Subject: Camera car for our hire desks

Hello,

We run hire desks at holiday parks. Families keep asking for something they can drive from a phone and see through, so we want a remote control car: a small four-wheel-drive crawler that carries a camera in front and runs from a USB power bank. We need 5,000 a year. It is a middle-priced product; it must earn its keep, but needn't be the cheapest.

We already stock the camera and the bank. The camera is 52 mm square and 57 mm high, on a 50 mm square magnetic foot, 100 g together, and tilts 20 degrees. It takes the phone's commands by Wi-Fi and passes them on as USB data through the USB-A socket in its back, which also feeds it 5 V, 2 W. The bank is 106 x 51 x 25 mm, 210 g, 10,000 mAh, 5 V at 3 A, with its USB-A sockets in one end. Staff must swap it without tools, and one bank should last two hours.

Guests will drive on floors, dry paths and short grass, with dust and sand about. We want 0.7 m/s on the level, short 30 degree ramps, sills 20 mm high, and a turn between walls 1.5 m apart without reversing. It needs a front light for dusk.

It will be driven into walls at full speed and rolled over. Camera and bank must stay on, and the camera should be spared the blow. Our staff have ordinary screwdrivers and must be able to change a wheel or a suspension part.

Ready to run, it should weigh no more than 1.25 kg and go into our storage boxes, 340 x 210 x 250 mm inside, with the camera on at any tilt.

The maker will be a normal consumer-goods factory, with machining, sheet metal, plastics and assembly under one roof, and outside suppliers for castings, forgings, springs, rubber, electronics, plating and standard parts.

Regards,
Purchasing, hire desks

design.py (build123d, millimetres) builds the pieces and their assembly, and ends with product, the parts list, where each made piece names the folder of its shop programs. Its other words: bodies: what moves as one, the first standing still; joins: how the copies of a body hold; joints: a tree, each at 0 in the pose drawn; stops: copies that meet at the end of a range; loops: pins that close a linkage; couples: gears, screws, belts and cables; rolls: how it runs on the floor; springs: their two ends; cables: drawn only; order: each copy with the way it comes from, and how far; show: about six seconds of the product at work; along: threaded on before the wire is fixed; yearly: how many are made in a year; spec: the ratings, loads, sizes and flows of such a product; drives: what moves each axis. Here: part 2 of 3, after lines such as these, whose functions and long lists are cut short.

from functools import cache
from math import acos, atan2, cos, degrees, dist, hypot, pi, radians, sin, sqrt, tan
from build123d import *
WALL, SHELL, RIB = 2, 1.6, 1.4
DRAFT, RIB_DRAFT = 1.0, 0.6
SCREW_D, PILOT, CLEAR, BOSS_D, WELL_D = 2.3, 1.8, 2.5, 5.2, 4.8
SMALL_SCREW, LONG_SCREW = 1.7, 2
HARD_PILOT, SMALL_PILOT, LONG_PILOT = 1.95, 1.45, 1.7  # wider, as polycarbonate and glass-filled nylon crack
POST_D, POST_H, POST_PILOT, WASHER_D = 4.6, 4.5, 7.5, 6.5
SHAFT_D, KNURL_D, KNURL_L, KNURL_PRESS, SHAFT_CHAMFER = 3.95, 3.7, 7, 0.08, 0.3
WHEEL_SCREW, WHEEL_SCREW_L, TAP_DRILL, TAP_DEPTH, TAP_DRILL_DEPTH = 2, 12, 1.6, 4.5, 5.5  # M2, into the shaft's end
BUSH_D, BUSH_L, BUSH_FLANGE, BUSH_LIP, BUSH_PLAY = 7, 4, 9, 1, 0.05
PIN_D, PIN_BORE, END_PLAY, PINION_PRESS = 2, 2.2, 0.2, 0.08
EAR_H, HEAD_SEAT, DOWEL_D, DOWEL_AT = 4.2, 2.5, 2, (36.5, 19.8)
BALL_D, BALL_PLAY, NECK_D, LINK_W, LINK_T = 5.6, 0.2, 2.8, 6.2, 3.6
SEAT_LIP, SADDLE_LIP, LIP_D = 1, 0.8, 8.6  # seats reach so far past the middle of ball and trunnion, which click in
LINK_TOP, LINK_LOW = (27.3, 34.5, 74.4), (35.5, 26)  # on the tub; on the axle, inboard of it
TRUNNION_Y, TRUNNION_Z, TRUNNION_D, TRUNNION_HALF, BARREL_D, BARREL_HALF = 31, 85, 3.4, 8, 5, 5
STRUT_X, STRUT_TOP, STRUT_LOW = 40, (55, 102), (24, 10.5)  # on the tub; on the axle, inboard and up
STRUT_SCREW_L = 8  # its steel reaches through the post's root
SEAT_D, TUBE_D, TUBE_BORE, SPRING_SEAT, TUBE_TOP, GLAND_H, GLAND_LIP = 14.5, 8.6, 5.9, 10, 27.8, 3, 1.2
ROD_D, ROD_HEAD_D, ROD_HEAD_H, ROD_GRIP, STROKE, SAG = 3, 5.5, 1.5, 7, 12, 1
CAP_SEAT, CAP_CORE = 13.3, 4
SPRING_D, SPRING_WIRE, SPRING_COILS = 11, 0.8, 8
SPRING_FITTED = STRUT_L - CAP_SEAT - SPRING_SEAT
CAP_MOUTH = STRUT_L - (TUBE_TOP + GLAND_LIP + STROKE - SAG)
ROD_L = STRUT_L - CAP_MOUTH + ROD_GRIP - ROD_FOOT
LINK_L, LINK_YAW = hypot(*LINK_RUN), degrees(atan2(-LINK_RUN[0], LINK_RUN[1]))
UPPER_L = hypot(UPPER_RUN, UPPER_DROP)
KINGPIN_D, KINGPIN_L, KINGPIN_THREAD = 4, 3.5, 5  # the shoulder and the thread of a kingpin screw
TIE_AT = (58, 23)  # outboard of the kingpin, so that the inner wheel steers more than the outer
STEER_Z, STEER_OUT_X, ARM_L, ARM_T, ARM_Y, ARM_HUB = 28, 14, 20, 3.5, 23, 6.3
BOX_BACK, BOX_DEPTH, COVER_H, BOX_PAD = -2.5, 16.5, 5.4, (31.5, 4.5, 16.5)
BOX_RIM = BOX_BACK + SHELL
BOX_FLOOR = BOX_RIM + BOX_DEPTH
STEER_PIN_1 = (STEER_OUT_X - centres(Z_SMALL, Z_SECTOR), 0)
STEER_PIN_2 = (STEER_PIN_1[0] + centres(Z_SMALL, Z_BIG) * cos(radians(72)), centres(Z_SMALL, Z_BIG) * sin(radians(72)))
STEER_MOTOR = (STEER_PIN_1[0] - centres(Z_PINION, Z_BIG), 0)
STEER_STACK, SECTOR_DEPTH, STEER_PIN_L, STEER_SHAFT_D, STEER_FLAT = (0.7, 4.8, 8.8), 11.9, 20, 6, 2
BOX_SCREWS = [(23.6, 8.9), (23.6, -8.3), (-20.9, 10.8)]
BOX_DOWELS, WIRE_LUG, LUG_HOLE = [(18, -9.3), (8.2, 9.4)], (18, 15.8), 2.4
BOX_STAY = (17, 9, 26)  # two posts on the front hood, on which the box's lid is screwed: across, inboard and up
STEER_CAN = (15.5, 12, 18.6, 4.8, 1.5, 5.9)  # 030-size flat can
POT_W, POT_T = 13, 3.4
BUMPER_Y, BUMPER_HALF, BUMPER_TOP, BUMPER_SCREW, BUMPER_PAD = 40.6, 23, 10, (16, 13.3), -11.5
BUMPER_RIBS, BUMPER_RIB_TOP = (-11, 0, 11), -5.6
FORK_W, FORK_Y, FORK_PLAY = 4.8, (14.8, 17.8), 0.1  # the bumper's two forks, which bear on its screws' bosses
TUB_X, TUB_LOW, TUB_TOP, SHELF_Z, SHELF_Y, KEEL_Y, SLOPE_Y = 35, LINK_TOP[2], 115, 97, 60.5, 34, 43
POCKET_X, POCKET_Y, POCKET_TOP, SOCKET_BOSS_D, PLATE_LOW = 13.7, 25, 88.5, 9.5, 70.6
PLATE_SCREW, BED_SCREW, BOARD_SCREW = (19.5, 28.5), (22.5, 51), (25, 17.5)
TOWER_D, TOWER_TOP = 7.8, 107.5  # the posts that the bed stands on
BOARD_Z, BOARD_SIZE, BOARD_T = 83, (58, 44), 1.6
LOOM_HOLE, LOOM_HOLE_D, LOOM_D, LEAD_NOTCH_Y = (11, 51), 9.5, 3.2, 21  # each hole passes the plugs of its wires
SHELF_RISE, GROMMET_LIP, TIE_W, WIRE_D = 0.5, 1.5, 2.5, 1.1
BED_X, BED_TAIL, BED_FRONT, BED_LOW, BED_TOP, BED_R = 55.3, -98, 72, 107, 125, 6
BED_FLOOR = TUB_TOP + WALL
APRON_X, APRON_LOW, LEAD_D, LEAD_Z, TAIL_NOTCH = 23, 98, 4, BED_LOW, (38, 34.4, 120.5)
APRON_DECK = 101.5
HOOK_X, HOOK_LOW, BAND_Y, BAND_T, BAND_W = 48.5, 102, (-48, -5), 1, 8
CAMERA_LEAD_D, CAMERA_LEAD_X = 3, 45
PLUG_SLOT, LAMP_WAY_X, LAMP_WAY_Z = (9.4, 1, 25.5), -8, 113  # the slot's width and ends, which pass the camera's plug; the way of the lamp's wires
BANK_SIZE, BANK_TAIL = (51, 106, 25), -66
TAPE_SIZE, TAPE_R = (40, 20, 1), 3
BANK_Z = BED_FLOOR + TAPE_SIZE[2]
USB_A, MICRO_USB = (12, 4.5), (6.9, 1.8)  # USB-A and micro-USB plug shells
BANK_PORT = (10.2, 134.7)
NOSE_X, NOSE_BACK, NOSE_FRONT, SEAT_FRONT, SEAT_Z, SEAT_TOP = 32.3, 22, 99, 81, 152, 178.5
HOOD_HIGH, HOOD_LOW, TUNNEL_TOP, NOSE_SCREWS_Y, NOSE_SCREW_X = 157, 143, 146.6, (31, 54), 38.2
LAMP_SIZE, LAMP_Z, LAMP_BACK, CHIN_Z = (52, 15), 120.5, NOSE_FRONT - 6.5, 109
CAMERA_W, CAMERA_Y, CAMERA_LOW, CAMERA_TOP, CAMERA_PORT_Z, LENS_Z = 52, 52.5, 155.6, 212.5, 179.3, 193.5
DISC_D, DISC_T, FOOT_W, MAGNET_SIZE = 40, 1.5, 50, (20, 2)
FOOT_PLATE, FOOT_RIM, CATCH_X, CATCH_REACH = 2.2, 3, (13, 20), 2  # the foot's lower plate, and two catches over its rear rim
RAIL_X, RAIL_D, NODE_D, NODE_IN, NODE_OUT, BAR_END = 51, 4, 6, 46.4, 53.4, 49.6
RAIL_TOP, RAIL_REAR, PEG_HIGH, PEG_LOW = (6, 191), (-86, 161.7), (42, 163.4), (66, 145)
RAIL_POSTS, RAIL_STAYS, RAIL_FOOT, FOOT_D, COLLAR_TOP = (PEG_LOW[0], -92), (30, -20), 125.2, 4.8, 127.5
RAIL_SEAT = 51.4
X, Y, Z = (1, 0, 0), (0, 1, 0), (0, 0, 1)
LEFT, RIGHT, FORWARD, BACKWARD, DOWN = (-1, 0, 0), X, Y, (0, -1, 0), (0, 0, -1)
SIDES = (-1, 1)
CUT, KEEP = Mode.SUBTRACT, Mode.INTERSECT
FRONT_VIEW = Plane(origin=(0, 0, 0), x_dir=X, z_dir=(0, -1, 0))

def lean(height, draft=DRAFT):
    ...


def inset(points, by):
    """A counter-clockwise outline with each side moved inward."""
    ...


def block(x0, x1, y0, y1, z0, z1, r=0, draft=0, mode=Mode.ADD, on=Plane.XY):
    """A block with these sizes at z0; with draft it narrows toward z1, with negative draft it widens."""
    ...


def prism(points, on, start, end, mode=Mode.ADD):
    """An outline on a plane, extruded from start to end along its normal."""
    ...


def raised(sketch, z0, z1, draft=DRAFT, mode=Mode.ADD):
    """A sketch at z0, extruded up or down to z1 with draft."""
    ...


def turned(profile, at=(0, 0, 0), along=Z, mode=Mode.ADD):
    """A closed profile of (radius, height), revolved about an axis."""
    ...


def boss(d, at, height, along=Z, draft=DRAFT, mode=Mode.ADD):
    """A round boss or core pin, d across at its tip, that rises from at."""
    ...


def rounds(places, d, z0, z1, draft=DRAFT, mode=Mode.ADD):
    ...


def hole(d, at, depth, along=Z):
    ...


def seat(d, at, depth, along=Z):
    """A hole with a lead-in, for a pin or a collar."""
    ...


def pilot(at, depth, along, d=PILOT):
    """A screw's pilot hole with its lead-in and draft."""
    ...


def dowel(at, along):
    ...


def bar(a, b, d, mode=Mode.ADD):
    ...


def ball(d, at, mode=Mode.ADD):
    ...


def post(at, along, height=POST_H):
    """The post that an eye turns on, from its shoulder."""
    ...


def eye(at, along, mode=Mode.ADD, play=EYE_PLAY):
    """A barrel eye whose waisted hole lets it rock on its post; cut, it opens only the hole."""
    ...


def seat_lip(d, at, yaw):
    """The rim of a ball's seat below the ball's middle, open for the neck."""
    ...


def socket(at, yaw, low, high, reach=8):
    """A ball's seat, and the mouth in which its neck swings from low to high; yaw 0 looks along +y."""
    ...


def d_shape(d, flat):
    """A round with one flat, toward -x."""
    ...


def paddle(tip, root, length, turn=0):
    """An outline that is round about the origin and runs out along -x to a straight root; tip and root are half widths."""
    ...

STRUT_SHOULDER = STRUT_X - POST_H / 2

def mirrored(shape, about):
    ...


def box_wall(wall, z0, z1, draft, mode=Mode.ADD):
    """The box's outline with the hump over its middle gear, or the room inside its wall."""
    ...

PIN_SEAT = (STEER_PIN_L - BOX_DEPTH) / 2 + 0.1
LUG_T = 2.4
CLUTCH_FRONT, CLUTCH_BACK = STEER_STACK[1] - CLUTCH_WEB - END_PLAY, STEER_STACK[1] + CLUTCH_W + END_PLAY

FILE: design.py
def make_steering_case():
    """z = 0 is the chamber's floor."""
    out, lug = (STEER_OUT_X, 0), BOX_PAD[2] - STEER_Z
    with BuildPart() as case:
        box_wall(0, BOX_DEPTH, -SHELL, RIB_DRAFT)
        for s in SIDES:
            block(s * 22.5, s * (BOX_PAD[0] + 3.6), lug - 0.04, lug + LUG_T + 0.04, BOX_DEPTH, BOX_FLOOR - BOX_PAD[1] - 3.8, draft=RIB_DRAFT)
        box_wall(SHELL, BOX_DEPTH, 0, RIB_DRAFT, CUT)
        rounds(BOX_SCREWS, BOSS_D + 0.2, 0, BOX_DEPTH, RIB_DRAFT)
        rounds([STEER_PIN_2], 3.9, 0, CLUTCH_FRONT)
        rounds([STEER_PIN_1, STEER_PIN_2], 4.2, -SHELL, -PIN_SEAT - 1.1)
        block(STEER_MOTOR[0] - 3.5, STEER_MOTOR[0] + 3.5, -STEER_CAN[1] / 2 - 1.15, -STEER_CAN[1] / 2 - 0.05, -SHELL, -SHELL - 2.5)
        for spot in BOX_DOWELS:
            dowel((*spot, -SHELL), DOWN)
        for spot, mouth in ((STEER_PIN_1, 0), (STEER_PIN_2, CLUTCH_FRONT)):
            seat(PIN_D + 0.02, (*spot, mouth), mouth + PIN_SEAT, DOWN)
        hole(STEER_SHAFT_D + 0.25, (*out, -SHELL), SHELL)
        seat(STEER_CAN[3] + 0.05, (*STEER_MOTOR, -SHELL), SHELL)  # the motor's collar sets the first mesh
        for x, y in BOX_SCREWS:
            pilot((x, y, -SHELL), 8.2, Z)
            pilot((x, y, BOX_DEPTH), 8.2, DOWN)
        for s in SIDES:
            hole(CLEAR, (s * BOX_PAD[0], lug - 1, BOX_FLOOR - BOX_PAD[1]), LUG_T + 2, Y)
    return case.part


LID_LIP, JOURNAL_L, STAY_T = 2.5, 2.2, 2
STAY_LOW, STAY_REACH = BOX_STAY[2] - STEER_Z, BOX_RIM + BOX_STAY[1]


def make_steering_lid():
    """z = 0 is its inner face."""
    with BuildPart() as spigot:
        box_wall(SHELL + 0.05, 0, -LID_LIP, 2)
        box_wall(SHELL + 1.3, 0, -LID_LIP, 0, CUT)
        block(-12, 24.4, -30, 30, 0, -LID_LIP, mode=CUT)
        rounds(BOX_SCREWS, BOSS_D + 2, 0, -LID_LIP, 0, CUT)
    with BuildPart() as lid:
        box_wall(0, 0, SHELL, 3)
        add(spigot.part)
        rounds([STEER_PIN_1, STEER_PIN_2], 4.2, SHELL, PIN_SEAT + 1.1)
        rounds([STEER_PIN_2], 4.4, 0, CLUTCH_BACK - BOX_DEPTH)
        rounds([(STEER_OUT_X, 0)], STEER_SHAFT_D + 2.6, SHELL, JOURNAL_L + 1.2)
        for spot, mouth in ((STEER_PIN_1, 0), (STEER_PIN_2, CLUTCH_BACK - BOX_DEPTH)):
            seat(PIN_D + 0.02, (*spot, mouth), PIN_SEAT - mouth)
        # two forked stays, which are screwed to the hood
        for s in SIDES:
            x = s * BOX_STAY[0]
            block(x - 3.5, x + 3.5, STAY_LOW - 0.06, STAY_LOW + STAY_T + 0.06, SHELL - 0.1, STAY_REACH + 3, draft=RIB_DRAFT)
            block(x - CLEAR / 2, x + CLEAR / 2, STAY_LOW - 0.5, STAY_LOW + STAY_T + 0.5, STAY_REACH - CLEAR / 2, STAY_REACH + 3, draft=-DRAFT, mode=CUT)
        # the lug that takes the pull of the wires, slit so that they are laid in
        raised(Pos(WIRE_LUG) * paddle(3, 3.6, 4.4, 90), 0, SHELL, 3)
        hole(LUG_HOLE, (*WIRE_LUG, 0), SHELL)
        block(WIRE_LUG[0] - 0.5, WIRE_LUG[0] + 0.5, WIRE_LUG[1], WIRE_LUG[1] + 4, 0, SHELL, mode=CUT)
        seat(STEER_SHAFT_D + 0.25, (STEER_OUT_X, 0, 0), JOURNAL_L)
        for x, y in BOX_SCREWS:
            hole(CLEAR, (x, y, 0), SHELL)
    return lid.part


MOTOR_CAP, MOTOR_SEAT = STEER_CAN[2] + 2, STEER_CAN[0] / 2 + 0.25


def cover_rooms(mode):
    """The cover's hollow, the potentiometer's and the motor's seats, and the ways of their wires."""
    r, x = MOTOR_SEAT, STEER_OUT_X
    block(-5.3, 5.8, -10.3, 10.9, 0, -COVER_H + SHELL, 1, DRAFT, mode)
    block(x - POT_W / 2 - 0.1, x + POT_W / 2 + 0.1, -POT_W / 2 - 0.1, POT_W / 2 + 0.1, 0, -POT_T - 0.05, draft=RIB_DRAFT, mode=mode)
    block(x - 3.5, x + 3.5, 0, 14, 0, -POT_T, draft=DRAFT, mode=mode)
    block(22, 25.8, -4.5, 5.1, 0, -COVER_H + SHELL, 1, DRAFT, mode)
    turned([(0, 0), (r + 0.05, 0), (r - 0.17, -STEER_CAN[2] - 0.05), (r - 1.4, -STEER_CAN[2] - 0.05), (r - 1.5, -MOTOR_CAP + 0.2), (0, -MOTOR_CAP + 0.2)], (*STEER_MOTOR, 0), mode=mode)
    block(STEER_MOTOR[0] - 1.6, STEER_MOTOR[0] + 1.6, 4, 12, 0, -3, draft=DRAFT, mode=mode)
    block(STEER_PIN_2[0] - 2.4, STEER_PIN_2[0] + 2.4, 9, 15, 0, -1.6, draft=DRAFT, mode=mode)


def make_steering_cover():
    """z = 0 lies on the case; it covers the potentiometer and holds the motor."""
    r = MOTOR_SEAT
    with BuildPart() as cover:
        block(-7, 27.3, -11.9, 12.5, 0, -COVER_H, 2.5, DRAFT)
        turned([(0, 0), (r + 1.6, 0), (r + 1.3, -MOTOR_CAP + 0.2), (r + 0.1, -MOTOR_CAP - 1.2), (3.2, -MOTOR_CAP - 1.2), (2.8, -MOTOR_CAP - 1.7), (0, -MOTOR_CAP - 1.7)], (*STEER_MOTOR, 0))
        rounds([STEER_PIN_1], 4.2, -COVER_H, -COVER_H - 0.6, 10)
        block(BOX_SCREWS[2][0] - 3.4, BOX_SCREWS[2][0] + 3.4, 4, BOX_SCREWS[2][1] + 3.6, 0, -SHELL, 3, 3)
        cover_rooms(CUT)
        hole(STEER_SHAFT_D + 0.4, (STEER_OUT_X, 0, 0), COVER_H, DOWN)
        for x, y in BOX_SCREWS:
            hole(CLEAR, (x, y, 0), COVER_H, DOWN)
        rounds(BOX_SCREWS[:2], WELL_D, -COVER_H, -SHELL, mode=CUT)
        for spot in BOX_DOWELS:
            seat(DOWEL_D + 0.1, (*spot, 0), COVER_H - SHELL, DOWN)
    return cover.part


BUMPER_SKID = [(BUMPER_SCREW[1] - 3.6, BUMPER_PAD - WALL), (19, BUMPER_PAD - WALL), (BUMPER_Y + 2.9, -7)]


def make_bumper():
    (y0, z0), (y1, _), (y2, z2) = BUMPER_SKID
    with BuildPart() as bumper:
        prism([*BUMPER_SKID, (y2 - 0.8, z2 + 1.2), (BUMPER_Y + 1.7, BUMPER_TOP), (BUMPER_Y + 0.3, BUMPER_TOP), (BUMPER_Y, z2 + 1.3), (y1 - 0.2, BUMPER_PAD), (y0, BUMPER_PAD)], Plane.YZ, -BUMPER_HALF - 1, BUMPER_HALF + 1)
        for k in range(-4, 5):
            block(3.2 * k - 0.8, 3.2 * k + 0.8, BUMPER_Y + 1, BUMPER_Y + 2.8, z2 + 0.3, BUMPER_TOP - 0.3, draft=RIB_DRAFT)
        for x in BUMPER_RIBS:
            with BuildPart(mode=Mode.PRIVATE) as rib:
                prism([(y1 - 4, BUMPER_PAD - 0.5), (y1, BUMPER_PAD - 0.5), (BUMPER_Y + 0.8, z2), (BUMPER_Y + 0.8, BUMPER_TOP - 2), (TIE_AT[1] + 5, BUMPER_RIB_TOP), (y1 - 0.5, BUMPER_RIB_TOP)], Plane.YZ, x - 2, x + 2)
                block(x - 0.8, x + 0.8, 0, 50, z0, BUMPER_TOP, draft=RIB_DRAFT, mode=KEEP)
            add(rib.part)
        # a low rib and a fork take a knock from the lip straight to each boss
        for x in (s * BUMPER_SCREW[0] for s in SIDES):
            with BuildPart(mode=Mode.PRIVATE) as fork:
                block(x - 0.8, x + 0.8, FORK_Y[0] + 1, BUMPER_Y + 0.8, BUMPER_RIB_TOP, z0, draft=-RIB_DRAFT)
                block(x - FORK_W / 2, x + FORK_W / 2, *FORK_Y, BUMPER_RIB_TOP, z0, draft=-RIB_DRAFT)
                prism([(y0, BUMPER_PAD - 0.5), (y1, BUMPER_PAD - 0.5), (BUMPER_Y + 1, z2), (BUMPER_Y + 1, 0), (y0, 0)], Plane.YZ, x - FORK_W, x + FORK_W, KEEP)
                boss(BOSS_D + FORK_PLAY, (x, BUMPER_SCREW[1], 0), -BUMPER_PAD, DOWN, mode=CUT)
            add(fork.part)
        prism([(-BUMPER_HALF - 0.2, z0), (BUMPER_HALF + 0.2, z0), (BUMPER_HALF - 0.1, 2), (17, 2.5), (15, BUMPER_TOP), (-15, BUMPER_TOP), (-17, 2.5), (-BUMPER_HALF + 0.1, 2)], FRONT_VIEW, -50, 0, KEEP)
        block(-25, -18.8, y0 - 1, 16.8, z0 - 1, 0, mode=CUT)
        for s in SIDES:
            hole(CLEAR, (s * BUMPER_SCREW[0], BUMPER_SCREW[1], z0), WALL)
    return bumper.part


# Suspension

def make_lower_link():
    """Along y, from ball to ball."""
    with BuildPart() as link:
        turned([(0, 0), (NECK_D / 2, 0), (NECK_D / 2, 7), (LINK_W / 2, 14), (LINK_W / 2, LINK_L - 14), (NECK_D / 2, LINK_L - 7), (NECK_D / 2, LINK_L), (0, LINK_L)], along=Y)
        block(-LINK_W, LINK_W, -1, LINK_L + 1, -LINK_T / 2, LINK_T / 2, mode=KEEP)
        for y in (0, LINK_L):
            ball(BALL_D, (0, y, 0))
            turned([(0, -3), (0.85, -3), (0.75, 0), (0.85, 3), (0, 3)], (0, y, 0), mode=CUT)
        for k in range(-2, 3):
            turned([(0, -2), (1.2, -2), (1.1, 0), (1.2, 2), (0, 2)], (0, LINK_L / 2 + 6.5 * k, 0), mode=CUT)
    return link.part


def make_upper_link():
    """Along y, from its trunnion to its eye."""
    r, h = TRUNNION_D / 2, TRUNNION_HALF
    with BuildPart() as link:
        turned([(0, 0), (2.75, 0), (2.75, UPPER_L - 11), (1.6, UPPER_L - 5), (1.1, UPPER_L - 3.6), (0, UPPER_L - 3.6)], along=Y)
        block(-LINK_W, LINK_W, -1, UPPER_L, -LINK_T / 2, LINK_T / 2, mode=KEEP)
        prism([(-2.6, UPPER_L - 14), (2.6, UPPER_L - 14), (2.6, UPPER_L - 2), (-2.6, UPPER_L - 2)], Plane.XY, -1.1, 1.1)
        prism([(-BARREL_HALF + 0.4, 1.5), (BARREL_HALF - 0.4, 1.5), (2.2, UPPER_L * 0.6), (-2.2, UPPER_L * 0.6)], Plane.XY, -1.2, 1.2)
        turned([(0, -h), (r - 0.3, -h), (r, -h + 0.3), (r, -BARREL_HALF), (BARREL_D / 2, -BARREL_HALF + 0.1), (BARREL_D / 2, BARREL_HALF - 0.1), (r, BARREL_HALF), (r, h - 0.3), (r - 0.3, h), (0, h)], along=X)
        for up in SIDES:
            block(-3.6, 3.6, -0.8, 0.8, up * 3, up * 0.8, 0.7, 3, CUT)
        eye((0, UPPER_L, 0), Z)
        eye((0, UPPER_L, 0), Z, CUT)
    return link.part


def strut_end(seat, end):
    """An eye about x at the origin, a neck, a spring seat and a sleeve, along z."""
    r, t = SEAT_D / 2, TUBE_D / 2
    turned([(0, 3.7), (1.4, 3.8), (1.6, 5.6), (t - 0.6, seat - 2.6), (r - 0.4, seat - 2.1), (r, seat - 1.6), (r, seat - 0.05), (t, seat), (t, end - 0.04), (0, end)])
    block(-1.1, 1.1, -2.6, 2.6, 2, 6.5)
    eye((0, 0, 0), X)
    eye((0, 0, 0), X, CUT)


def make_strut_body():
    r = TUBE_BORE / 2
    with BuildPart() as body:
        strut_end(SPRING_SEAT, TUBE_TOP)
        turned([(0, SPRING_SEAT - 1), (r - 0.1, SPRING_SEAT - 1), (r + 0.07, TUBE_TOP - GLAND_H), (r + 0.07, TUBE_TOP - 0.3), (r + 0.35, TUBE_TOP), (0, TUBE_TOP)], mode=CUT)
    return body.part


def make_strut_gland():
    r, bore = TUBE_BORE / 2 + 0.05, ROD_D / 2 + 0.1
    with BuildPart() as gland:
        turned([(bore, -GLAND_H), (r - 0.3, -GLAND_H), (r, -GLAND_H + 0.3), (r, 0), (TUBE_D / 2, 0), (TUBE_D / 2 - 0.3, GLAND_LIP), (bore + 0.2, GLAND_LIP), (bore, GLAND_LIP - 0.2)])
    return gland.part


def make_strut_cap():
    r = (ROD_D - KNURL_PRESS / 2) / 2
    with BuildPart() as cap:
        strut_end(CAP_SEAT, CAP_MOUTH)
        turned([(0, CAP_MOUTH - ROD_GRIP), (r, CAP_MOUTH - ROD_GRIP), (r, CAP_MOUTH - 0.3), (r + 0.3, CAP_MOUTH), (0, CAP_MOUTH)], mode=CUT)
        boss(1.9, (0, 0, CAP_MOUTH - ROD_GRIP), CAP_CORE, DOWN, mode=CUT)
    return cap.part


def rod_profile():
    r, head = ROD_D / 2, ROD_HEAD_D / 2
    return [(0, 0), (head - 0.3, 0), (head, 0.3), (head, ROD_HEAD_H), (r + 0.1, ROD_HEAD_H), (r, ROD_HEAD_H + 0.1), (r, ROD_L - 0.4), (r - 0.3, ROD_L), (0, ROD_L)]


def make_strut_rod():
    with BuildPart() as rod:
        turned(rod_profile())
    return rod.part


def make_spring():
    with BuildPart() as spring:
        turned([(SPRING_D / 2 - SPRING_WIRE, 0), (SPRING_D / 2, 0), (SPRING_D / 2, SPRING_FITTED), (SPRING_D / 2 - SPRING_WIRE, SPRING_FITTED)])
    return spring.part


# Chassis

CORNERS = [(sx, sy) for sy in SIDES for sx in SIDES]
SADDLE_X, SADDLE_Z = (BARREL_HALF + 0.15, BARREL_HALF + 2.2), TRUNNION_Z - SADDLE_LIP
SADDLE_Y = (POCKET_Y - 0.5, 39.5)  # the trunnions' saddles run from the pocket's back wall along its roof


@cache
def tub_body(wall):
    """The tub's outside, or the room inside its wall, which is open above."""
    top = TUB_TOP + 2 * wall
    narrow = TUB_X - lean(TUB_TOP - TUB_LOW, RIB_DRAFT)
    side = [(KEEL_Y, TUB_LOW), (SLOPE_Y, SHELF_Z), (SHELF_Y - 0.3, SHELF_Z + SHELF_RISE), (SHELF_Y, top)]
    with BuildPart() as body:
        prism(inset([(-narrow, TUB_LOW), (narrow, TUB_LOW), (TUB_X, top), (-TUB_X, top)], wall), FRONT_VIEW, -70, 70)
        prism(inset(side + [(-y, z) for y, z in side[::-1]], wall), Plane.YZ, -40, 40, KEEP)
        for sx, sy in CORNERS:
            if wall:
                turned([(0, TUB_LOW - 1), (SOCKET_BOSS_D / 2, TUB_LOW - 1), (SOCKET_BOSS_D / 2 - 0.2, TUB_LOW + 2), (2, TUB_LOW + 4.6), (0, TUB_LOW + 4.6)], (sx * LINK_TOP[0], sy * LINK_TOP[1], 0), mode=CUT)
            else:
                boss(SOCKET_BOSS_D, (sx * LINK_TOP[0], sy * LINK_TOP[1], SHELF_Z), SHELF_Z - TUB_LOW, DOWN, RIB_DRAFT)
        for s in SIDES:
            if not wall:
                block(-POCKET_X - WALL, POCKET_X + WALL, s * (KEEL_Y - 2), s * (KEEL_Y + 6.2), POCKET_TOP + WALL, TUB_LOW, draft=DRAFT)
            block(-POCKET_X - wall, POCKET_X + wall, s * (POCKET_Y - wall), s * 50, TUB_LOW - 1, POCKET_TOP + wall, draft=DRAFT, mode=CUT)
    return body.part


def trunnion_seats():
    for s in SIDES:
        hole(TRUNNION_D + 0.2, (-TRUNNION_HALF - 0.3, s * TRUNNION_Y, TRUNNION_Z), 2 * TRUNNION_HALF + 0.6, X)


LINK_SEATS = [((sx * LINK_TOP[0], sy * LINK_TOP[1], TUB_LOW), -sx * LINK_YAW if sy > 0 else 180 + sx * LINK_YAW) for sx, sy in CORNERS]


def link_sockets():
    for at, yaw in LINK_SEATS:
        socket(at, yaw, -39, -6, 8)


APRON_IN = APRON_X - WALL


def apron_rooms(mode):
    """The supply lead's channel, the step that the bed's tail stands on, and the lower half of the lead's hole."""
    block(-APRON_IN, APRON_IN, BED_TAIL + WALL + 0.1, -SHELF_Y + WALL + 1, TUB_TOP + 1, APRON_DECK + WALL, 0, RIB_DRAFT, mode)
    block(-APRON_X - 1, APRON_X + 1, BED_TAIL - 1, BED_TAIL + WALL + 0.4, BED_LOW, TUB_TOP + 1, draft=-RIB_DRAFT, mode=mode)
    lead_hole(mode)


def lead_hole(mode):
    boss(LEAD_D + 0.2, (0, BED_TAIL - 1, LEAD_Z), WALL + 2, Y, 0, mode)


def tub_notches(mode):
    """The lamp's wires and the camera's lead are laid into the rim."""
    block(LAMP_WAY_X - 1, LAMP_WAY_X + 1, SHELF_Y - 3, SHELF_Y + 1, LAMP_WAY_Z - 1.5, TUB_TOP + 1, draft=-3, mode=mode)
    block(TUB_X - 3, TUB_X + 1, LEAD_NOTCH_Y - CAMERA_LEAD_D / 2 - 0.1, LEAD_NOTCH_Y + CAMERA_LEAD_D / 2 + 0.1, TUB_TOP - 9, TUB_TOP + 1, draft=-3, mode=mode)


def make_tub():
    floor = TUB_LOW + WALL
    with BuildPart() as posts:
        for sx, sy in CORNERS:
            boss(TOWER_D, (sx * BED_SCREW[0], sy * BED_SCREW[1], SHELF_Z), TOWER_TOP - SHELF_Z, draft=RIB_DRAFT)
            block(sx * (BED_SCREW[0] + 3), sx * (TUB_X - 1), sy * BED_SCREW[1] - 0.65, sy * BED_SCREW[1] + 0.65, TOWER_TOP - 1, SHELF_Z, draft=-RIB_DRAFT)
            block(sx * (TUB_X - 6), sx * (TUB_X - 1), sy * STRUT_TOP[0] - 0.65, sy * STRUT_TOP[0] + 0.65, STRUT_TOP[1] + 4, SHELF_Z, draft=-RIB_DRAFT)
            boss(BOSS_D, (sx * BOARD_SCREW[0], sy * BOARD_SCREW[1], floor - 0.5), BOARD_Z - floor + 0.5)
            boss(BOSS_D, (sx * PLATE_SCREW[0], sy * PLATE_SCREW[1], floor - 0.5), 7.5)
        add(tub_body(WALL / 2), mode=KEEP)
    with BuildPart() as apron:
        block(-APRON_X, APRON_X, BED_TAIL + 0.1, -SHELF_Y + 1, TUB_TOP, APRON_LOW, 0, RIB_DRAFT)
        block(-APRON_IN + 0.2, APRON_IN - 0.2, BED_TAIL + WALL + 0.3, -SHELF_Y + 2, APRON_LOW, APRON_DECK, 0, DRAFT, CUT)
        prism([(BED_TAIL - 1, APRON_LOW - 1), (BED_TAIL + 1.8, APRON_LOW - 1), (BED_TAIL - 1, APRON_LOW + 3.2)], Plane.YZ, -APRON_X - 1, APRON_X + 1, CUT)
    with BuildPart() as tub:
        add(tub_body(0))
        add(apron.part)
        add(tub_body(WALL), mode=CUT)
        apron_rooms(CUT)
        add(posts.part)
        for at, yaw in LINK_SEATS:
            seat_lip(LIP_D, at, yaw)
        for sx, sy in CORNERS:
            block(sx * SADDLE_X[0], sx * SADDLE_X[1], sy * SADDLE_Y[0], sy * SADDLE_Y[1], SADDLE_Z, POCKET_TOP + 0.5, draft=-DRAFT)
            boss(WASHER_D, (sx * (TUB_X - 1), sy * STRUT_TOP[0], STRUT_TOP[1]), STRUT_SHOULDER - TUB_X + 1, (sx, 0, 0))
            post((sx * STRUT_SHOULDER, sy * STRUT_TOP[0], STRUT_TOP[1]), (sx, 0, 0))
            pilot((sx * (STRUT_SHOULDER + POST_H), sy * STRUT_TOP[0], STRUT_TOP[1]), STRUT_SCREW_L + 0.6, (-sx, 0, 0))
            boss(WELL_D, (sx * BED_SCREW[0], sy * BED_SCREW[1], SHELF_Z), TOWER_TOP - WALL - SHELF_Z, mode=CUT)
            hole(CLEAR, (sx * BED_SCREW[0], sy * BED_SCREW[1], TOWER_TOP), WALL, DOWN)
            pilot((sx * BOARD_SCREW[0], sy * BOARD_SCREW[1], BOARD_Z), 7.2, DOWN)
            pilot((sx * PLATE_SCREW[0], sy * PLATE_SCREW[1], TUB_LOW), 7.3, Z)
        for s in SIDES:
            hole(LOOM_HOLE_D, (LOOM_HOLE[0], s * LOOM_HOLE[1], SHELF_Z - 1), WALL + 2)
        trunnion_seats()
        link_sockets()
        tub_notches(CUT)
    return tub.part


@cache
def plate_outside():
    with BuildPart() as plate:
        with BuildSketch(Plane.XY.offset(TUB_LOW)):
            RectangleRounded(2 * TUB_X - 1, 2 * KEEL_Y, 3)
            with GridLocations(2 * LINK_TOP[0], 2 * LINK_TOP[1], 2, 2):
                Circle(SOCKET_BOSS_D / 2 - 0.1)
        extrude(amount=TUB_LOW - PLATE_LOW, dir=DOWN, taper=3)
    return plate.part


def make_belly_plate():
    with BuildPart() as plate:
        add(plate_outside())
        block(-TUB_X + 2.4, TUB_X - 2.4, -POCKET_Y + 0.8, POCKET_Y - 0.8, TUB_LOW, PLATE_LOW + WALL, 2, 3, CUT)
        block(-POCKET_X, POCKET_X, -KEEL_Y + 1.9, KEEL_Y - 1.9, TUB_LOW, PLATE_LOW + WALL, 1, 3, CUT)
        for k in range(-3, 4):
            block(-24, 24, 6.5 * k - 1, 6.5 * k + 1, PLATE_LOW, PLATE_LOW + 0.5, 0.9, 10, CUT)
        for sx, sy in CORNERS:
            block(sx * SADDLE_X[0], sx * SADDLE_X[1], sy * (TRUNNION_Y - 3.6), sy * (KEEL_Y - 0.4), SADDLE_Z, PLATE_LOW + 1, draft=-RIB_DRAFT)
            block(sx * (SADDLE_X[1] + 1.2), sx * (POCKET_X - 0.6), sy * (KEEL_Y - 1.8), sy * (KEEL_Y - 0.4), POCKET_TOP - 0.3, TUB_LOW - 0.2, draft=-RIB_DRAFT)
            hole(CLEAR, (sx * PLATE_SCREW[0], sy * PLATE_SCREW[1], PLATE_LOW), TUB_LOW - PLATE_LOW)
            boss(WELL_D, (sx * PLATE_SCREW[0], sy * PLATE_SCREW[1], PLATE_LOW), 2, mode=CUT)
        for s in SIDES:
            block(-POCKET_X + 1, POCKET_X - 1, s * (KEEL_Y - 1.7), s * (KEEL_Y - 0.45), TRUNNION_Z - 3.4, TUB_LOW - 0.2, draft=-RIB_DRAFT)
        # four steps take the lips of the tub's ball seats, and so locate the plate
        for sx, sy in CORNERS:
            block(sx * (LINK_TOP[0] - SOCKET_BOSS_D / 2), sx * (TUB_X + 4), sy * (LINK_TOP[1] - LIP_D / 2 - 0.1), sy * (LINK_TOP[1] + 9), TUB_LOW, TUB_LOW - SEAT_LIP, 3, mode=CUT)
        trunnion_seats()
        link_sockets()
    return plate.part


def make_control_board():
    with BuildPart() as board:
        block(-BOARD_SIZE[0] / 2, BOARD_SIZE[0] / 2, -BOARD_SIZE[1] / 2, BOARD_SIZE[1] / 2, 0, BOARD_T)
        for sx, sy in CORNERS:
            hole(2.7, (sx * BOARD_SCREW[0], sy * BOARD_SCREW[1], 0), BOARD_T)
    return board.part


# Body

def bed_block(wall, z0, z1, draft, mode=Mode.ADD):
    block(-BED_X + wall, BED_X - wall, BED_TAIL + wall, BED_FRONT - wall, z0, z1, BED_R - wall, draft, mode)


def hook_window(side, y, mode):
    """The opening over a hook's toe."""
    block(side * (HOOK_X - 3.8), side * (HOOK_X - 0.7), y - 2.1, y + 2.1, HOOK_LOW + 2, BED_FLOOR + 1, draft=-RIB_DRAFT, mode=mode)


def tail_notch(mode):
    prism([(-TAIL_NOTCH[1], TAIL_NOTCH[2]), (TAIL_NOTCH[1], TAIL_NOTCH[2]), (TAIL_NOTCH[0] + 0.8, BED_TOP + 1), (-TAIL_NOTCH[0] - 0.8, BED_TOP + 1)], FRONT_VIEW, -BED_TAIL - 4, -BED_TAIL + 1, mode)


def nose_gap(mode):
    block(-NOSE_X - 0.2, NOSE_X + 0.2, BED_FRONT - 3, BED_FRONT + 1, BED_FLOOR, BED_TOP + 1, draft=-DRAFT, mode=mode)


NOSE_IN, NOSE_PILOT = NOSE_X - WALL, 7.7
LAMP_FLANGE, FLANGE_T = NOSE_FRONT - WALL - 0.25, 1.2
STRIP_SIZE = (48, 11.4, 1)


def lamp_way(mode):
    """The slit through tongue and skirt, into which the lamp's wires are laid from below."""
    block(LAMP_WAY_X - 0.9, LAMP_WAY_X + 0.9, BED_FRONT - WALL - 1, NOSE_FRONT, BED_LOW - 1, LAMP_WAY_Z + 1, draft=RIB_DRAFT, mode=mode)


def make_bed():
    with BuildPart() as bed:
        bed_block(0, BED_TOP, BED_LOW, RIB_DRAFT)
        bed_block(WALL, BED_TOP, BED_FLOOR, RIB_DRAFT, CUT)
        bed_block(WALL - 0.1, BED_LOW, TUB_TOP, RIB_DRAFT, CUT)
        # tail: the notch that the plug passes, and the upper half of the supply lead's hole
        tail_notch(CUT)
        lead_hole(CUT)
        # front: the gap for the nose, the tongue under it, and two posts into whose grooves the lamp's strip slides, down to two rests
        nose_gap(CUT)
        block(-NOSE_IN + 0.3, NOSE_IN - 0.3, BED_FRONT - 1.4, NOSE_FRONT - WALL - 0.3, CHIN_Z + WALL, CHIN_Z, 2.2, 3)
        end = STRIP_SIZE[0] / 2
        for s in SIDES:
            block(s * (end - 1.2), s * (end + 1.8), LAMP_BACK - 1.5, LAMP_FLANGE - FLANGE_T - 0.2, LAMP_Z + 5, CHIN_Z + 1, draft=-RIB_DRAFT)
            block(s * (end - 2), s * (end + 0.1), LAMP_BACK + 0.05, LAMP_BACK + STRIP_SIZE[2] + 0.15, LAMP_Z - STRIP_SIZE[1] / 2, LAMP_Z + 6, draft=-RIB_DRAFT, mode=CUT)
            block(s * end / 2 - RIB / 2, s * end / 2 + RIB / 2, LAMP_BACK - 1.5, LAMP_BACK + 2.5, LAMP_Z - STRIP_SIZE[1] / 2, CHIN_Z + 1, draft=-RIB_DRAFT)
            block(s * end - RIB / 2, s * end + RIB / 2, BED_FRONT - 1, LAMP_BACK - 1, BED_FLOOR - 0.5, CHIN_Z + 1, draft=-RIB_DRAFT)
        lamp_way(CUT)
        # the bank's cradle
        bank_x, bank_front = BANK_SIZE[0] / 2 + 0.6, BANK_TAIL + BANK_SIZE[1] + 0.6
        for s in SIDES:
            block(s * bank_x, s * (bank_x + RIB), BANK_TAIL + 24, 16, BED_FLOOR + 5.5, BED_FLOOR - 0.5, draft=-DRAFT)
        for y0, y1 in ((bank_front, bank_front + RIB), (BANK_TAIL - 0.6 - RIB, BANK_TAIL - 0.6)):
            block(-20, 20, y0, y1, BED_FLOOR + 4, BED_FLOOR - 0.5, draft=-DRAFT)
        for sx, sy in CORNERS:
            boss(BOSS_D, (sx * BED_SCREW[0], sy * BED_SCREW[1], TUB_TOP + 0.5), TUB_TOP + 0.5 - TOWER_TOP, DOWN)
            pilot((sx * BED_SCREW[0], sy * BED_SCREW[1], TOWER_TOP), TUB_TOP - TOWER_TOP, Z, HARD_PILOT)
            block(sx * (APRON_IN + 0.5), sx * 30, sy * (SHELF_Y - WALL - 0.2), sy * (SHELF_Y - WALL - 0.2 - RIB), TUB_TOP - 2, TUB_TOP + 0.5, draft=-DRAFT)
        for s in SIDES:
            for y in RAIL_POSTS + RAIL_STAYS:
                r = (FOOT_D if y in RAIL_POSTS else RAIL_D) / 2 + 0.08
                boss(7.4, (s * RAIL_X, y, BED_FLOOR - 0.5), COLLAR_TOP - BED_FLOOR + 0.5, draft=RIB_DRAFT)
                raised(Pos(s * RAIL_X, y) * paddle(r, r + 0.4, 5, 90 + 90 * s), RAIL_FOOT, COLLAR_TOP, 0, CUT)
                block(s * (RAIL_X + 1), s * BED_X, y - 4, y + 4, RAIL_FOOT, COLLAR_TOP, mode=CUT)  # no feather edges at the collar's mouth
                boss(LONG_SCREW + 0.2, (s * RAIL_X, y, RAIL_FOOT), RAIL_FOOT - (TUB_TOP if y in RAIL_POSTS else BED_FLOOR), DOWN, RIB_DRAFT, CUT)
            for y in NOSE_SCREWS_Y:
                boss(BOSS_D, (s * NOSE_SCREW_X, y, TUB_TOP + 0.5), 6, DOWN)
                pilot((s * NOSE_SCREW_X, y, BED_FLOOR), NOSE_PILOT, DOWN, HARD_PILOT)
            for y in BAND_Y:
                block(s * (HOOK_X - 0.9), s * (HOOK_X + 1.1), y - 1.8, y + 1.8, HOOK_LOW + 1, TUB_TOP + 0.5, draft=-RIB_DRAFT)
                prism([(s * (HOOK_X + 1.1), HOOK_LOW + 2), (s * (HOOK_X - 3.4), HOOK_LOW + 2), (s * (HOOK_X - 3.4), HOOK_LOW + 1.2), (s * (HOOK_X - 1), HOOK_LOW), (s * (HOOK_X + 0.6), HOOK_LOW)], FRONT_VIEW, -y - 1.8, -y + 1.8)
                block(s * (HOOK_X + 0.5), s * (BED_X - 1), y - RIB / 2, y + RIB / 2, BED_LOW + 0.4, TUB_TOP + 0.5, draft=-RIB_DRAFT)
                hook_window(s, y, CUT)
        # the camera's plug is passed up through this slot, beside the tub
        block(CAMERA_LEAD_X - PLUG_SLOT[0] / 2, CAMERA_LEAD_X + PLUG_SLOT[0] / 2, *PLUG_SLOT[1:], TUB_TOP, BED_FLOOR, 1, mode=CUT)
    return bed.part


@cache
def nose_body(wall):
    """The nose's outside, or the room inside its wall, which is open below."""
    low = CHIN_Z - 2 * wall
    with BuildPart() as body:
        block(-NOSE_X + wall, NOSE_X - wall, NOSE_BACK + wall, NOSE_FRONT - wall, low, SEAT_TOP + 1, 4 - wall, RIB_DRAFT)
        side = [(NOSE_BACK - 5, low), (NOSE_FRONT + 5, low), (NOSE_FRONT + 5, HOOD_LOW - 4.4), (SEAT_FRONT + WALL, HOOD_HIGH), (SEAT_FRONT - 4, HOOD_HIGH), (NOSE_BACK + 16, SEAT_TOP), (NOSE_BACK - 5, SEAT_TOP)]
        prism(inset(side, wall), Plane.YZ, -40, 40, KEEP)
        if wall:
            block(-40, 40, 0, SEAT_FRONT + wall, SEAT_Z - wall, SEAT_TOP + 2, 0, -RIB_DRAFT, CUT)
        else:
            fillet([e for e in edges() if e.bounding_box().min.Z > HOOD_LOW - 2 and (abs(e.center().X) > 1 or not NOSE_BACK + 2 < e.center().Y < NOSE_FRONT - 2)], 0.8)
            block(-NOSE_X + 2.6, NOSE_X - 2.6, NOSE_BACK + 2.6, SEAT_FRONT, SEAT_Z, SEAT_TOP + 2, 2, -RIB_DRAFT, CUT)
    return body.part


def tunnel(mode):
    block(-NOSE_IN + 1.2, NOSE_IN - 1.2, NOSE_BACK - 2, NOSE_BACK + 5, BED_LOW, TUNNEL_TOP, draft=RIB_DRAFT, mode=mode)


def nose_step(mode):
    """Behind its chin the nose stands on the bed's floor."""
    block(-45, 45, 0, BED_FRONT + 0.2, BED_FLOOR, BED_LOW - 1, draft=-DRAFT, mode=mode)


def seat_window(mode):
    block(-7.2, 7.2, SEAT_Z + 0.4, 161, -NOSE_BACK - 3.2, -NOSE_BACK + 1, 3, -DRAFT, mode, FRONT_VIEW)

def lamp_opening(mode):
    block(-LAMP_SIZE[0] / 2, LAMP_SIZE[0] / 2, LAMP_Z - LAMP_SIZE[1] / 2, LAMP_Z + LAMP_SIZE[1] / 2, -NOSE_FRONT + 2.6, -NOSE_FRONT - 1, 2.5, -DRAFT, mode, FRONT_VIEW)


FOOT_BACK = CAMERA_Y - FOOT_W / 2
CATCH_LOW = SEAT_Z + FOOT_PLATE + 0.1


def catch_windows(mode):
    """The openings under the seat's two catches."""
    for s in SIDES:
        block(s * (CATCH_X[0] - 0.3), s * (CATCH_X[1] + 0.3), NOSE_BACK + 2.3, FOOT_BACK + CATCH_REACH + 0.3, TUNNEL_TOP - 0.5, CATCH_LOW, draft=DRAFT, mode=mode)


def make_nose():
    with BuildPart() as nose:
        add(nose_body(0))
        add(nose_body(WALL), mode=CUT)
        tunnel(CUT)
        nose_step(CUT)
        # the notch for the camera's plug, the window under it and the lamp's opening
        with BuildSketch(FRONT_VIEW.offset(-NOSE_BACK - 5)):
            Polygon((-9.2, 165), (9.2, 165), (14.7, SEAT_TOP + 0.1), (18, SEAT_TOP + 0.1), (18, SEAT_TOP + 2), (-18, SEAT_TOP + 2), (-18, SEAT_TOP + 0.1), (-14.7, SEAT_TOP + 0.1), align=None)
            fillet([v for v in vertices() if abs(v.X) < 16], 3)
        extrude(amount=6, mode=CUT)
        for s in SIDES:
            prism([(s * (NOSE_X - 2), SEAT_TOP + 0.5), (s * (NOSE_X + 1), SEAT_TOP + 0.5), (s * (NOSE_X + 1), SEAT_TOP - 4.5)], FRONT_VIEW, -SEAT_FRONT, -NOSE_BACK + 1, CUT)
        seat_window(CUT)
        lamp_opening(CUT)
        # the seat: a recess for the magnet's disc, ridges round the camera's foot, catches over its rear rim, and two ribs below
        boss(DISC_D + 2 * WALL, (0, CAMERA_Y, SEAT_Z - WALL + 0.2), DISC_T, DOWN, 30)
        hole(DISC_D + 0.4, (0, CAMERA_Y, SEAT_Z - DISC_T), DISC_T + 1)
        block(-18, 18, CAMERA_Y + FOOT_W / 2 + 0.4, CAMERA_Y + FOOT_W / 2 + 1.5, SEAT_Z + 1.4, SEAT_Z - 0.5, draft=-3)
        for s in SIDES:
            block(s * (FOOT_W / 2 + 0.3), s * (FOOT_W / 2 + 1.5), CAMERA_Y - 18, CAMERA_Y + 18, SEAT_Z + 2.2, SEAT_Z - 0.5, draft=-3)
            block(s * 10 - 0.6, s * 10 + 0.6, NOSE_BACK + 2, FOOT_BACK - 0.4, SEAT_Z + 2.2, SEAT_Z - 0.5, draft=-3)
            block(s * CATCH_X[0], s * CATCH_X[1], NOSE_BACK + 2, FOOT_BACK + CATCH_REACH, CATCH_LOW, CAMERA_LOW - 0.15, draft=3)
            block(s * 18 - RIB / 2, s * 18 + RIB / 2, BANK_TAIL + BANK_SIZE[1] + 2, SEAT_FRONT + 1, BANK_Z + BANK_SIZE[2], SEAT_Z - WALL + 0.3, draft=-RIB_DRAFT)
            for y, z in (PEG_HIGH, PEG_LOW):
                turned([(0, NOSE_X - 1.3), (3.7, NOSE_X - 1.3), (3, 40), (RAIL_D / 2 + 0.1, 40.2), (RAIL_D / 2, BAR_END - 0.3), (RAIL_D / 2 - 0.3, BAR_END), (0, BAR_END)], (0, y, z), (s, 0, 0))
                pilot((s * BAR_END, y, z), BAR_END - NOSE_X - 1.3, (-s, 0, 0), SMALL_PILOT)
            for y in NOSE_SCREWS_Y:
                block(s * (NOSE_X - 1), s * (NOSE_SCREW_X + 3.2), y - 3.2, y + 3.2, BED_FLOOR, BED_FLOOR + 2.4, 0.8, 3)
                hole(CLEAR, (s * NOSE_SCREW_X, y, BED_FLOOR), 3)
        catch_windows(CUT)
    return nose.part


def lamp_room(mode):
    """The hollow before the strip."""
    w, h = STRIP_SIZE[0] / 2 - 0.8, STRIP_SIZE[1] / 2 - 0.8
    block(-w, w, -h, h, -FLANGE_T, 0.4, 1, DRAFT, mode)


def make_lamp_window():
    """z = 0 is the flange's face behind the nose's wall; +z looks forward, and -y up."""
    w, h = LAMP_SIZE[0] / 2 - 0.15, LAMP_SIZE[1] / 2 - 0.15
    with BuildPart() as window:
        block(-w - 1.4, w + 1.4, -h - 1.4, h + 1.4, 0, -FLANGE_T, 3, 3)
        block(-w, w, -h, h, 0, WALL, 2.4, 3)
        block(-12, 12, -h, -STRIP_SIZE[1] / 2 - 0.2, -FLANGE_T, LAMP_BACK - LAMP_FLANGE, draft=DRAFT)  # a ledge that keeps the strip in its grooves
        lamp_room(CUT)
    return window.part


def make_right_rail():
    at = lambda y, z: (RAIL_X, y, z)
    on = lambda a, b, y: (y, a[1] + (b[1] - a[1]) * (y - a[0]) / (b[0] - a[0]))
    knee = (RAIL_POSTS[1], RAIL_REAR[1] - 7)
    runs = [(PEG_LOW, PEG_HIGH), (PEG_HIGH, RAIL_TOP), (RAIL_TOP, RAIL_REAR), (RAIL_REAR, knee), (knee, (knee[0], 134)), (PEG_LOW, (PEG_LOW[0], 134)), (PEG_HIGH, RAIL_REAR),
            (on(PEG_HIGH, RAIL_REAR, RAIL_STAYS[0]), (RAIL_STAYS[0], RAIL_FOOT)), (on(RAIL_TOP, RAIL_REAR, RAIL_STAYS[1]), (RAIL_STAYS[1], RAIL_FOOT))]
    with BuildPart() as rail:
        for k, (a, b) in enumerate(runs):
            bar(at(*a), at(*b), RAIL_D if k < 6 else RAIL_D - 0.2 * (1 if k == 6 else 2))
        ball(RAIL_D + 0.1, at(*knee))
        for y in RAIL_POSTS:
            turned([(0, RAIL_FOOT), (FOOT_D / 2 - 0.3, RAIL_FOOT), (FOOT_D / 2, RAIL_FOOT + 0.3), (FOOT_D / 2, 135.5), (RAIL_D / 2 - 0.1, 136.3), (0, 136.3)], (RAIL_X, y, 0))
            pilot(at(y, RAIL_FOOT), 8, Z, LONG_PILOT)
        for y, z in (RAIL_TOP, RAIL_REAR, PEG_HIGH, PEG_LOW):
            r = NODE_D / 2
            turned([(0, NODE_IN), (r + 0.05, NODE_IN), (r + 0.15, RAIL_X), (r + 0.1, NODE_OUT), (0, NODE_OUT)], (0, y, z), X)
            turned([(0, NODE_IN), (RAIL_D / 2 + 0.17, NODE_IN), (RAIL_D / 2 + 0.08, BAR_END), (0.95, BAR_END), (0.95, RAIL_SEAT), (1.75, RAIL_SEAT), (1.8, NODE_OUT), (0, NODE_OUT)], (0, y, z), X, CUT)
    return rail.part


def make_left_rail():
    return mirrored(make_right_rail(), Plane.YZ)


def make_cross_bar():
    r = RAIL_D / 2
    with BuildPart() as cross:
        turned([(0, -BAR_END), (r - 0.3, -BAR_END), (r, -BAR_END + 0.3), (r, BAR_END - 0.3), (r - 0.3, BAR_END), (0, BAR_END)], along=X)
        for s in SIDES:
            pilot((s * BAR_END, 0, 0), 6, (-s, 0, 0), SMALL_PILOT)
    return cross.part


def make_tape():
    with BuildPart() as tape:
        block(-TAPE_SIZE[0] / 2, TAPE_SIZE[0] / 2, -TAPE_SIZE[1] / 2, TAPE_SIZE[1] / 2, 0, TAPE_SIZE[2], TAPE_R)
    return tape.part


# Bought parts

def make_band():
    """A rubber band as it lies: from hook to hook, round the bed's sides and over the bank."""
    top, edge = BANK_Z + BANK_SIZE[2], BANK_SIZE[0] / 2
    inside = [(HOOK_X - 2, HOOK_LOW + 3.1), (HOOK_X + 1, HOOK_LOW + 3.1), (HOOK_X + 2.4, BED_LOW), (BED_X - 0.15, BED_LOW), (BED_X + 0.02, BED_TOP), (edge - 2.6, top - 0.4), (edge - 4, top)]
    outside = [(HOOK_X - 2, HOOK_LOW + 2.05), (HOOK_X + 1.6, HOOK_LOW + 2.05), (HOOK_X + 3, BED_LOW - BAND_T), (BED_X + 0.8, BED_LOW - BAND_T), (BED_X + BAND_T, BED_TOP + 0.6), (edge - 2.2, top + 0.6), (edge - 3.8, top + BAND_T)]
    side = outside[::-1] + inside
    with BuildPart() as band:
        prism(side + [(-x, z) for x, z in side[::-1]], FRONT_VIEW, -BAND_W / 2, BAND_W / 2)
        block(-BED_X - 2, BED_X + 2, -BAND_W / 2 + 1.8, BAND_W / 2 - 1.8, BED_LOW - 1.5, top + 2, mode=CUT)
        for s in SIDES:
            block(s * (HOOK_X - 0.8), s * BED_X, -BAND_W / 2 + 1.8, BAND_W / 2 - 1.8, HOOK_LOW, BED_LOW, mode=CUT)
    return band.part


def port(size, x, z, y, depth):
    """A socket's mouth in a face that looks toward the tail."""
    half = size[1] / 2 - 0.02
    block(x - size[0] / 2, x + size[0] / 2, z - half, z + half, -y + 1, -y - depth, mode=CUT, on=FRONT_VIEW)


def make_power_bank():
    w, length, h = BANK_SIZE
    with BuildPart() as bank:
        block(-w / 2, w / 2, 0, h, 0, -length, 5, on=FRONT_VIEW)
        fillet(edges().filter_by(Plane.XZ), 1)
        for z in (BANK_PORT[1] - BANK_Z, BANK_PORT[1] - BANK_Z - 8.4):
            port(USB_A, BANK_PORT[0], z, 0, 9.5)
        block(-15.6, -2.8, 6.8, 17.4, 1, -0.4, 1.8, mode=CUT, on=FRONT_VIEW)
        for z, size in ((14.2, (8.4, 2.6)), (10, MICRO_USB)):
            port(size, -9.2, z, 0, 6)
    return bank.part


def usb_plug(x0, x1, length):
    """The shell goes in along +y from y = 0, and the grip lies behind it."""
    block(-USB_A[0] / 2, USB_A[0] / 2, -USB_A[1] / 2, USB_A[1] / 2, 0, -9, on=FRONT_VIEW)
    block(x0, x1, -length, 0, -4.1, 4.1)
    fillet(edges().filter_by(Axis.Z).group_by(Axis.Y)[0], 3)


def make_supply_plug():
    with BuildPart() as plug:
        usb_plug(-8.4, 8.4, 19)
        turned([(0, 18), (3.6, 18), (3, 26), (0, 26)], along=BACKWARD)
    return plug.part


def make_camera_plug():
    with BuildPart() as plug:
        usb_plug(-7, 12.7, 14)
        turned([(0, 12), (2.6, 12), *((r, 13.4 + 2.5 * k + step) for k in range(4) for r, step in ((2.6, 0), (3.3, 0.3), (3.3, 1.6), (2.6, 1.9))), (0, 22.8)], (0, -9.3, 0), X)
    return plug.part


CAMERA_HINGE = (CAMERA_W / 2 - 2.4, CAMERA_LOW - 0.6)


def make_camera():
    w, back = CAMERA_W / 2, -CAMERA_W / 2 + 1
    with BuildPart() as camera:
        block(-w, w, -w, w, CAMERA_LOW, CAMERA_TOP, 2.5)
        chamfer(faces().sort_by(Axis.Z)[-1].edges(), 0.4)
        block(-18.6, 18.6, 163, 208.5, w + 1, -back, 1.2, mode=CUT, on=FRONT_VIEW)
        with BuildSketch(FRONT_VIEW.offset(-back)):
            with Locations(*((2.2 * i, 194.3 + 2.2 * j) for i in range(-5, 6) for j in range(-4, 6) if hypot(i, j) < 5.7 and (i or j > 0))):
                Circle(0.5)
        extrude(amount=-1, mode=CUT)
        port(USB_A, 0, CAMERA_PORT_Z, back, 9.5)
        block(-6, 6, 168.6, 173.6, w, -back - 0.5, 2.2, mode=CUT, on=FRONT_VIEW)
        port(MICRO_USB, 0, 171.1, back, 5)
        hole(34, (0, w, LENS_Z), 1.5, BACKWARD)
        hole(8, (0, w, LENS_Z - 24), 0.4, BACKWARD)
        block(-w - 1, w + 1, CAMERA_HINGE[0] - 2, w + 1, CAMERA_LOW - 1, CAMERA_LOW + 1.4, mode=CUT)
        block(-9.9, 9.9, CAMERA_HINGE[0] - 3, CAMERA_HINGE[0] + 1.5, CAMERA_HINGE[1], CAMERA_LOW + 2)
        bar((-9.9, *CAMERA_HINGE), (9.9, *CAMERA_HINGE), 3)
        bar((-14, *CAMERA_HINGE), (14, *CAMERA_HINGE), 1.2)
    return camera.part


def make_camera_lens():
    with BuildPart() as lens:
        turned([(0, 0), (17, 0), (17, 1.5), (10.5, 1.5), (10, 1.9), (9, 1.9), (5.5, 0.7), (5, 0.7), (5, 1.2), (3, 1.2), (2, 1.5), (0, 1.6)])
        hole(3, (0, 13.6, 1.2), 1)
    return lens.part


def make_camera_foot():
    w = FOOT_W / 2
    with BuildPart() as foot:
        block(-w, w, -w, w, SEAT_Z, SEAT_Z + FOOT_PLATE, 2.5)
        block(-w + FOOT_RIM, w - FOOT_RIM, -w + FOOT_RIM, w, SEAT_Z + FOOT_PLATE, CAMERA_LOW, 2.5)
        block(-w - 1, w + 1, CAMERA_HINGE[0] - 2, w + 1, CAMERA_HINGE[1], CAMERA_LOW + 1, mode=CUT)
        block(-10, 10, CAMERA_HINGE[0] - 3.4, w + 1, SEAT_Z + 1, CAMERA_LOW + 1, mode=CUT)
        for s in SIDES:
            bar((s * 10, *CAMERA_HINGE), (s * 15, *CAMERA_HINGE), 3)
        bar((-14, *CAMERA_HINGE), (14, *CAMERA_HINGE), 1.2, CUT)
        hole(MAGNET_SIZE[0] + 0.1, (0, 0, SEAT_Z), MAGNET_SIZE[1])
    return foot.part


def make_magnet():
    with BuildPart() as magnet:
        boss(MAGNET_SIZE[0], (0, 0, 0), MAGNET_SIZE[1], draft=0)
    return magnet.part


def make_magnet_disc():
    with BuildPart() as disc:
        boss(DISC_D, (0, 0, 0), DISC_T, draft=0)
    return disc.part


def make_lamp_board():
    with BuildPart() as board:
        block(-STRIP_SIZE[0] / 2, STRIP_SIZE[0] / 2, -STRIP_SIZE[1] / 2, STRIP_SIZE[1] / 2, 0, STRIP_SIZE[2], 1)
    return board.part


def make_lamp_emitter():
    with BuildPart() as emitter:
        block(-20, 20, -4.2, 4.2, STRIP_SIZE[2], STRIP_SIZE[2] + 1, 2)
    return emitter.part


def motor_can(d, flats, length, collar, shaft, _):
    """The shaft leaves the face z = 0 along +z; the tags stand on the far end."""
    with BuildPart() as can:
        with BuildSketch():
            Circle(d / 2)
            Rectangle(d, flats, mode=KEEP)
        extrude(amount=-length)
        boss(collar, (0, 0, 0), 1.5, draft=0)
        boss(collar + 1, (0, 0, -length), 1.5, DOWN, 0)
        for s in SIDES:
            block(s * d * 0.3 - 0.2, s * d * 0.3 + 0.2, -0.9, 0.9, -length, -length - 1.5)
        turned([(0, -length), (shaft / 2 + 0.02, -length), (shaft / 2 + 0.02, -length + 2), (flats * 0.37, -length + 2), (flats * 0.37, -2), (shaft / 2 + 0.02, -2), (shaft / 2 + 0.02, 1.5), (0, 1.5)], mode=CUT)
    return can.part


def motor_rotor(d, flats, length, collar, shaft, reach):
    r = shaft / 2
    with BuildPart() as rotor:
        turned([(0, -length + 0.1), (r, -length + 0.1), (r, -length + 2.1), (flats * 0.35, -length + 2.1), (flats * 0.35, -2.1), (r, -2.1), (r, reach - 0.2), (r - 0.2, reach), (0, reach)])
    return rotor.part


def make_pot_body():
    with BuildPart() as pot:
        block(-POT_W / 2, POT_W / 2, -POT_W / 2, POT_W / 2, 0, -POT_T, 1)
        for x in (-2.2, 0, 2.2):
            block(x - 0.4, x + 0.4, POT_W / 2, POT_W / 2 + 2.5, -1.5, -1.8)
        turned([(0, 0), (4.05, 0), (4.05, -0.9), (5.05, -0.9), (5.05, -2.5), (4.05, -2.5), (4.05, -POT_T), (0, -POT_T)], mode=CUT)
    return pot.part


def make_pot_rotor():
    with BuildPart() as rotor:
        turned([(0, -0.1), (4, -0.1), (4, -0.95), (5, -0.95), (5, -2.45), (4, -2.45), (4, -POT_T + 0.1), (0, -POT_T + 0.1)])
        raised(d_shape(STEER_SHAFT_D + 0.04, STEER_FLAT + 0.02), -POT_T, 0, 0, CUT)
    return rotor.part


def make_socket(ways, pitch, high):  # JST, top entry
    w, d = (ways + 0.95) * pitch / 2, 1.125 * pitch
    with BuildPart() as part:
        block(-w, w, -d, d, 0, high)
        block(-w + 0.5, w - 0.5, -d + 0.5, d - 0.5, 1.5, high + 1, mode=CUT)
        block(-w + 2.45, w - 2.45, -d - 1, 0, 2, high + 1, mode=CUT)
    return part.part


def make_plug(ways, pitch, high):  # JST
    w, d = (ways + 0.95) * pitch / 2, 1.125 * pitch
    with BuildPart() as part:
        block(-w + 0.48, w - 0.48, -d + 0.48, d - 0.48, 1.5, high + 1)
        block(-w + 2.5, w - 2.5, -d, 0, 2.2, high + 1)
        block(-w, w, -d, d, high + 0.8, high + 2)
    return part.part


def cross_recess(d, high):
    for turn in (Plane.XZ, Plane.YZ):
        prism([(-0.5 * d, high), (-0.15 * d, 0.3 * high), (0.15 * d, 0.3 * high), (0.5 * d, high)], turn, -0.11 * d, 0.11 * d, CUT)


def make_screw(d, length, washer=0):
    """A pan-head screw for plastics with a cross recess, with or without a washer under its head."""
    head, high = 0.95 * d, 0.83 * d
    under = [(washer / 2, 0), (washer / 2, 0.5), (head, 0.5)] if washer else [(head, 0)]
    with BuildPart() as screw:
        turned([(0, -length), (0.1 * d, -length), (d / 2, -length + 0.8 * d), (d / 2, 0), *under, (head, 0.58 * high), (0.66 * head, high), (0, high)])
        cross_recess(d, high)
    return screw.part


def make_bush():
    bore, r = (SHAFT_D + BUSH_PLAY) / 2, BUSH_D / 2
    with BuildPart() as bush:
        turned([(bore + 0.2, 0), (BUSH_FLANGE / 2, 0), (BUSH_FLANGE / 2, BUSH_LIP), (r, BUSH_LIP), (r, BUSH_L - 0.3), (r - 0.3, BUSH_L), (bore + 0.2, BUSH_L), (bore, BUSH_L - 0.2), (bore, 0.2)])
    return bush.part


def make_kingpin_screw():
    """A washer-head screw whose shoulder seats on the knuckle and turns in the axle's arm."""
    with BuildPart() as screw:
        add(make_screw(SCREW_D, KINGPIN_L + KINGPIN_THREAD, WASHER_D))
        turned([(0, 0), (KINGPIN_D / 2, 0), (KINGPIN_D / 2, -KINGPIN_L + 0.2), (KINGPIN_D / 2 - 0.2, -KINGPIN_L), (0, -KINGPIN_L)])
    return screw.part


def make_wheel_screw():  # ISO 7045
    r, head, high = WHEEL_SCREW / 2, 2, 1.6
    with BuildPart() as screw:
        turned([(0, -WHEEL_SCREW_L), (r - 0.2, -WHEEL_SCREW_L), (r, -WHEEL_SCREW_L + 0.2), (r, 0), (head, 0), (head, 0.6 * high), (0.66 * head, high), (0, high)])
        cross_recess(WHEEL_SCREW, high)
    return screw.part


def make_pin(d, length):
    c = 0.1 * d
    with BuildPart() as pin:
        turned([(0, 0), (d / 2 - c, 0), (d / 2, c), (d / 2, length - c), (d / 2 - c, length), (0, length)])
    return pin.part
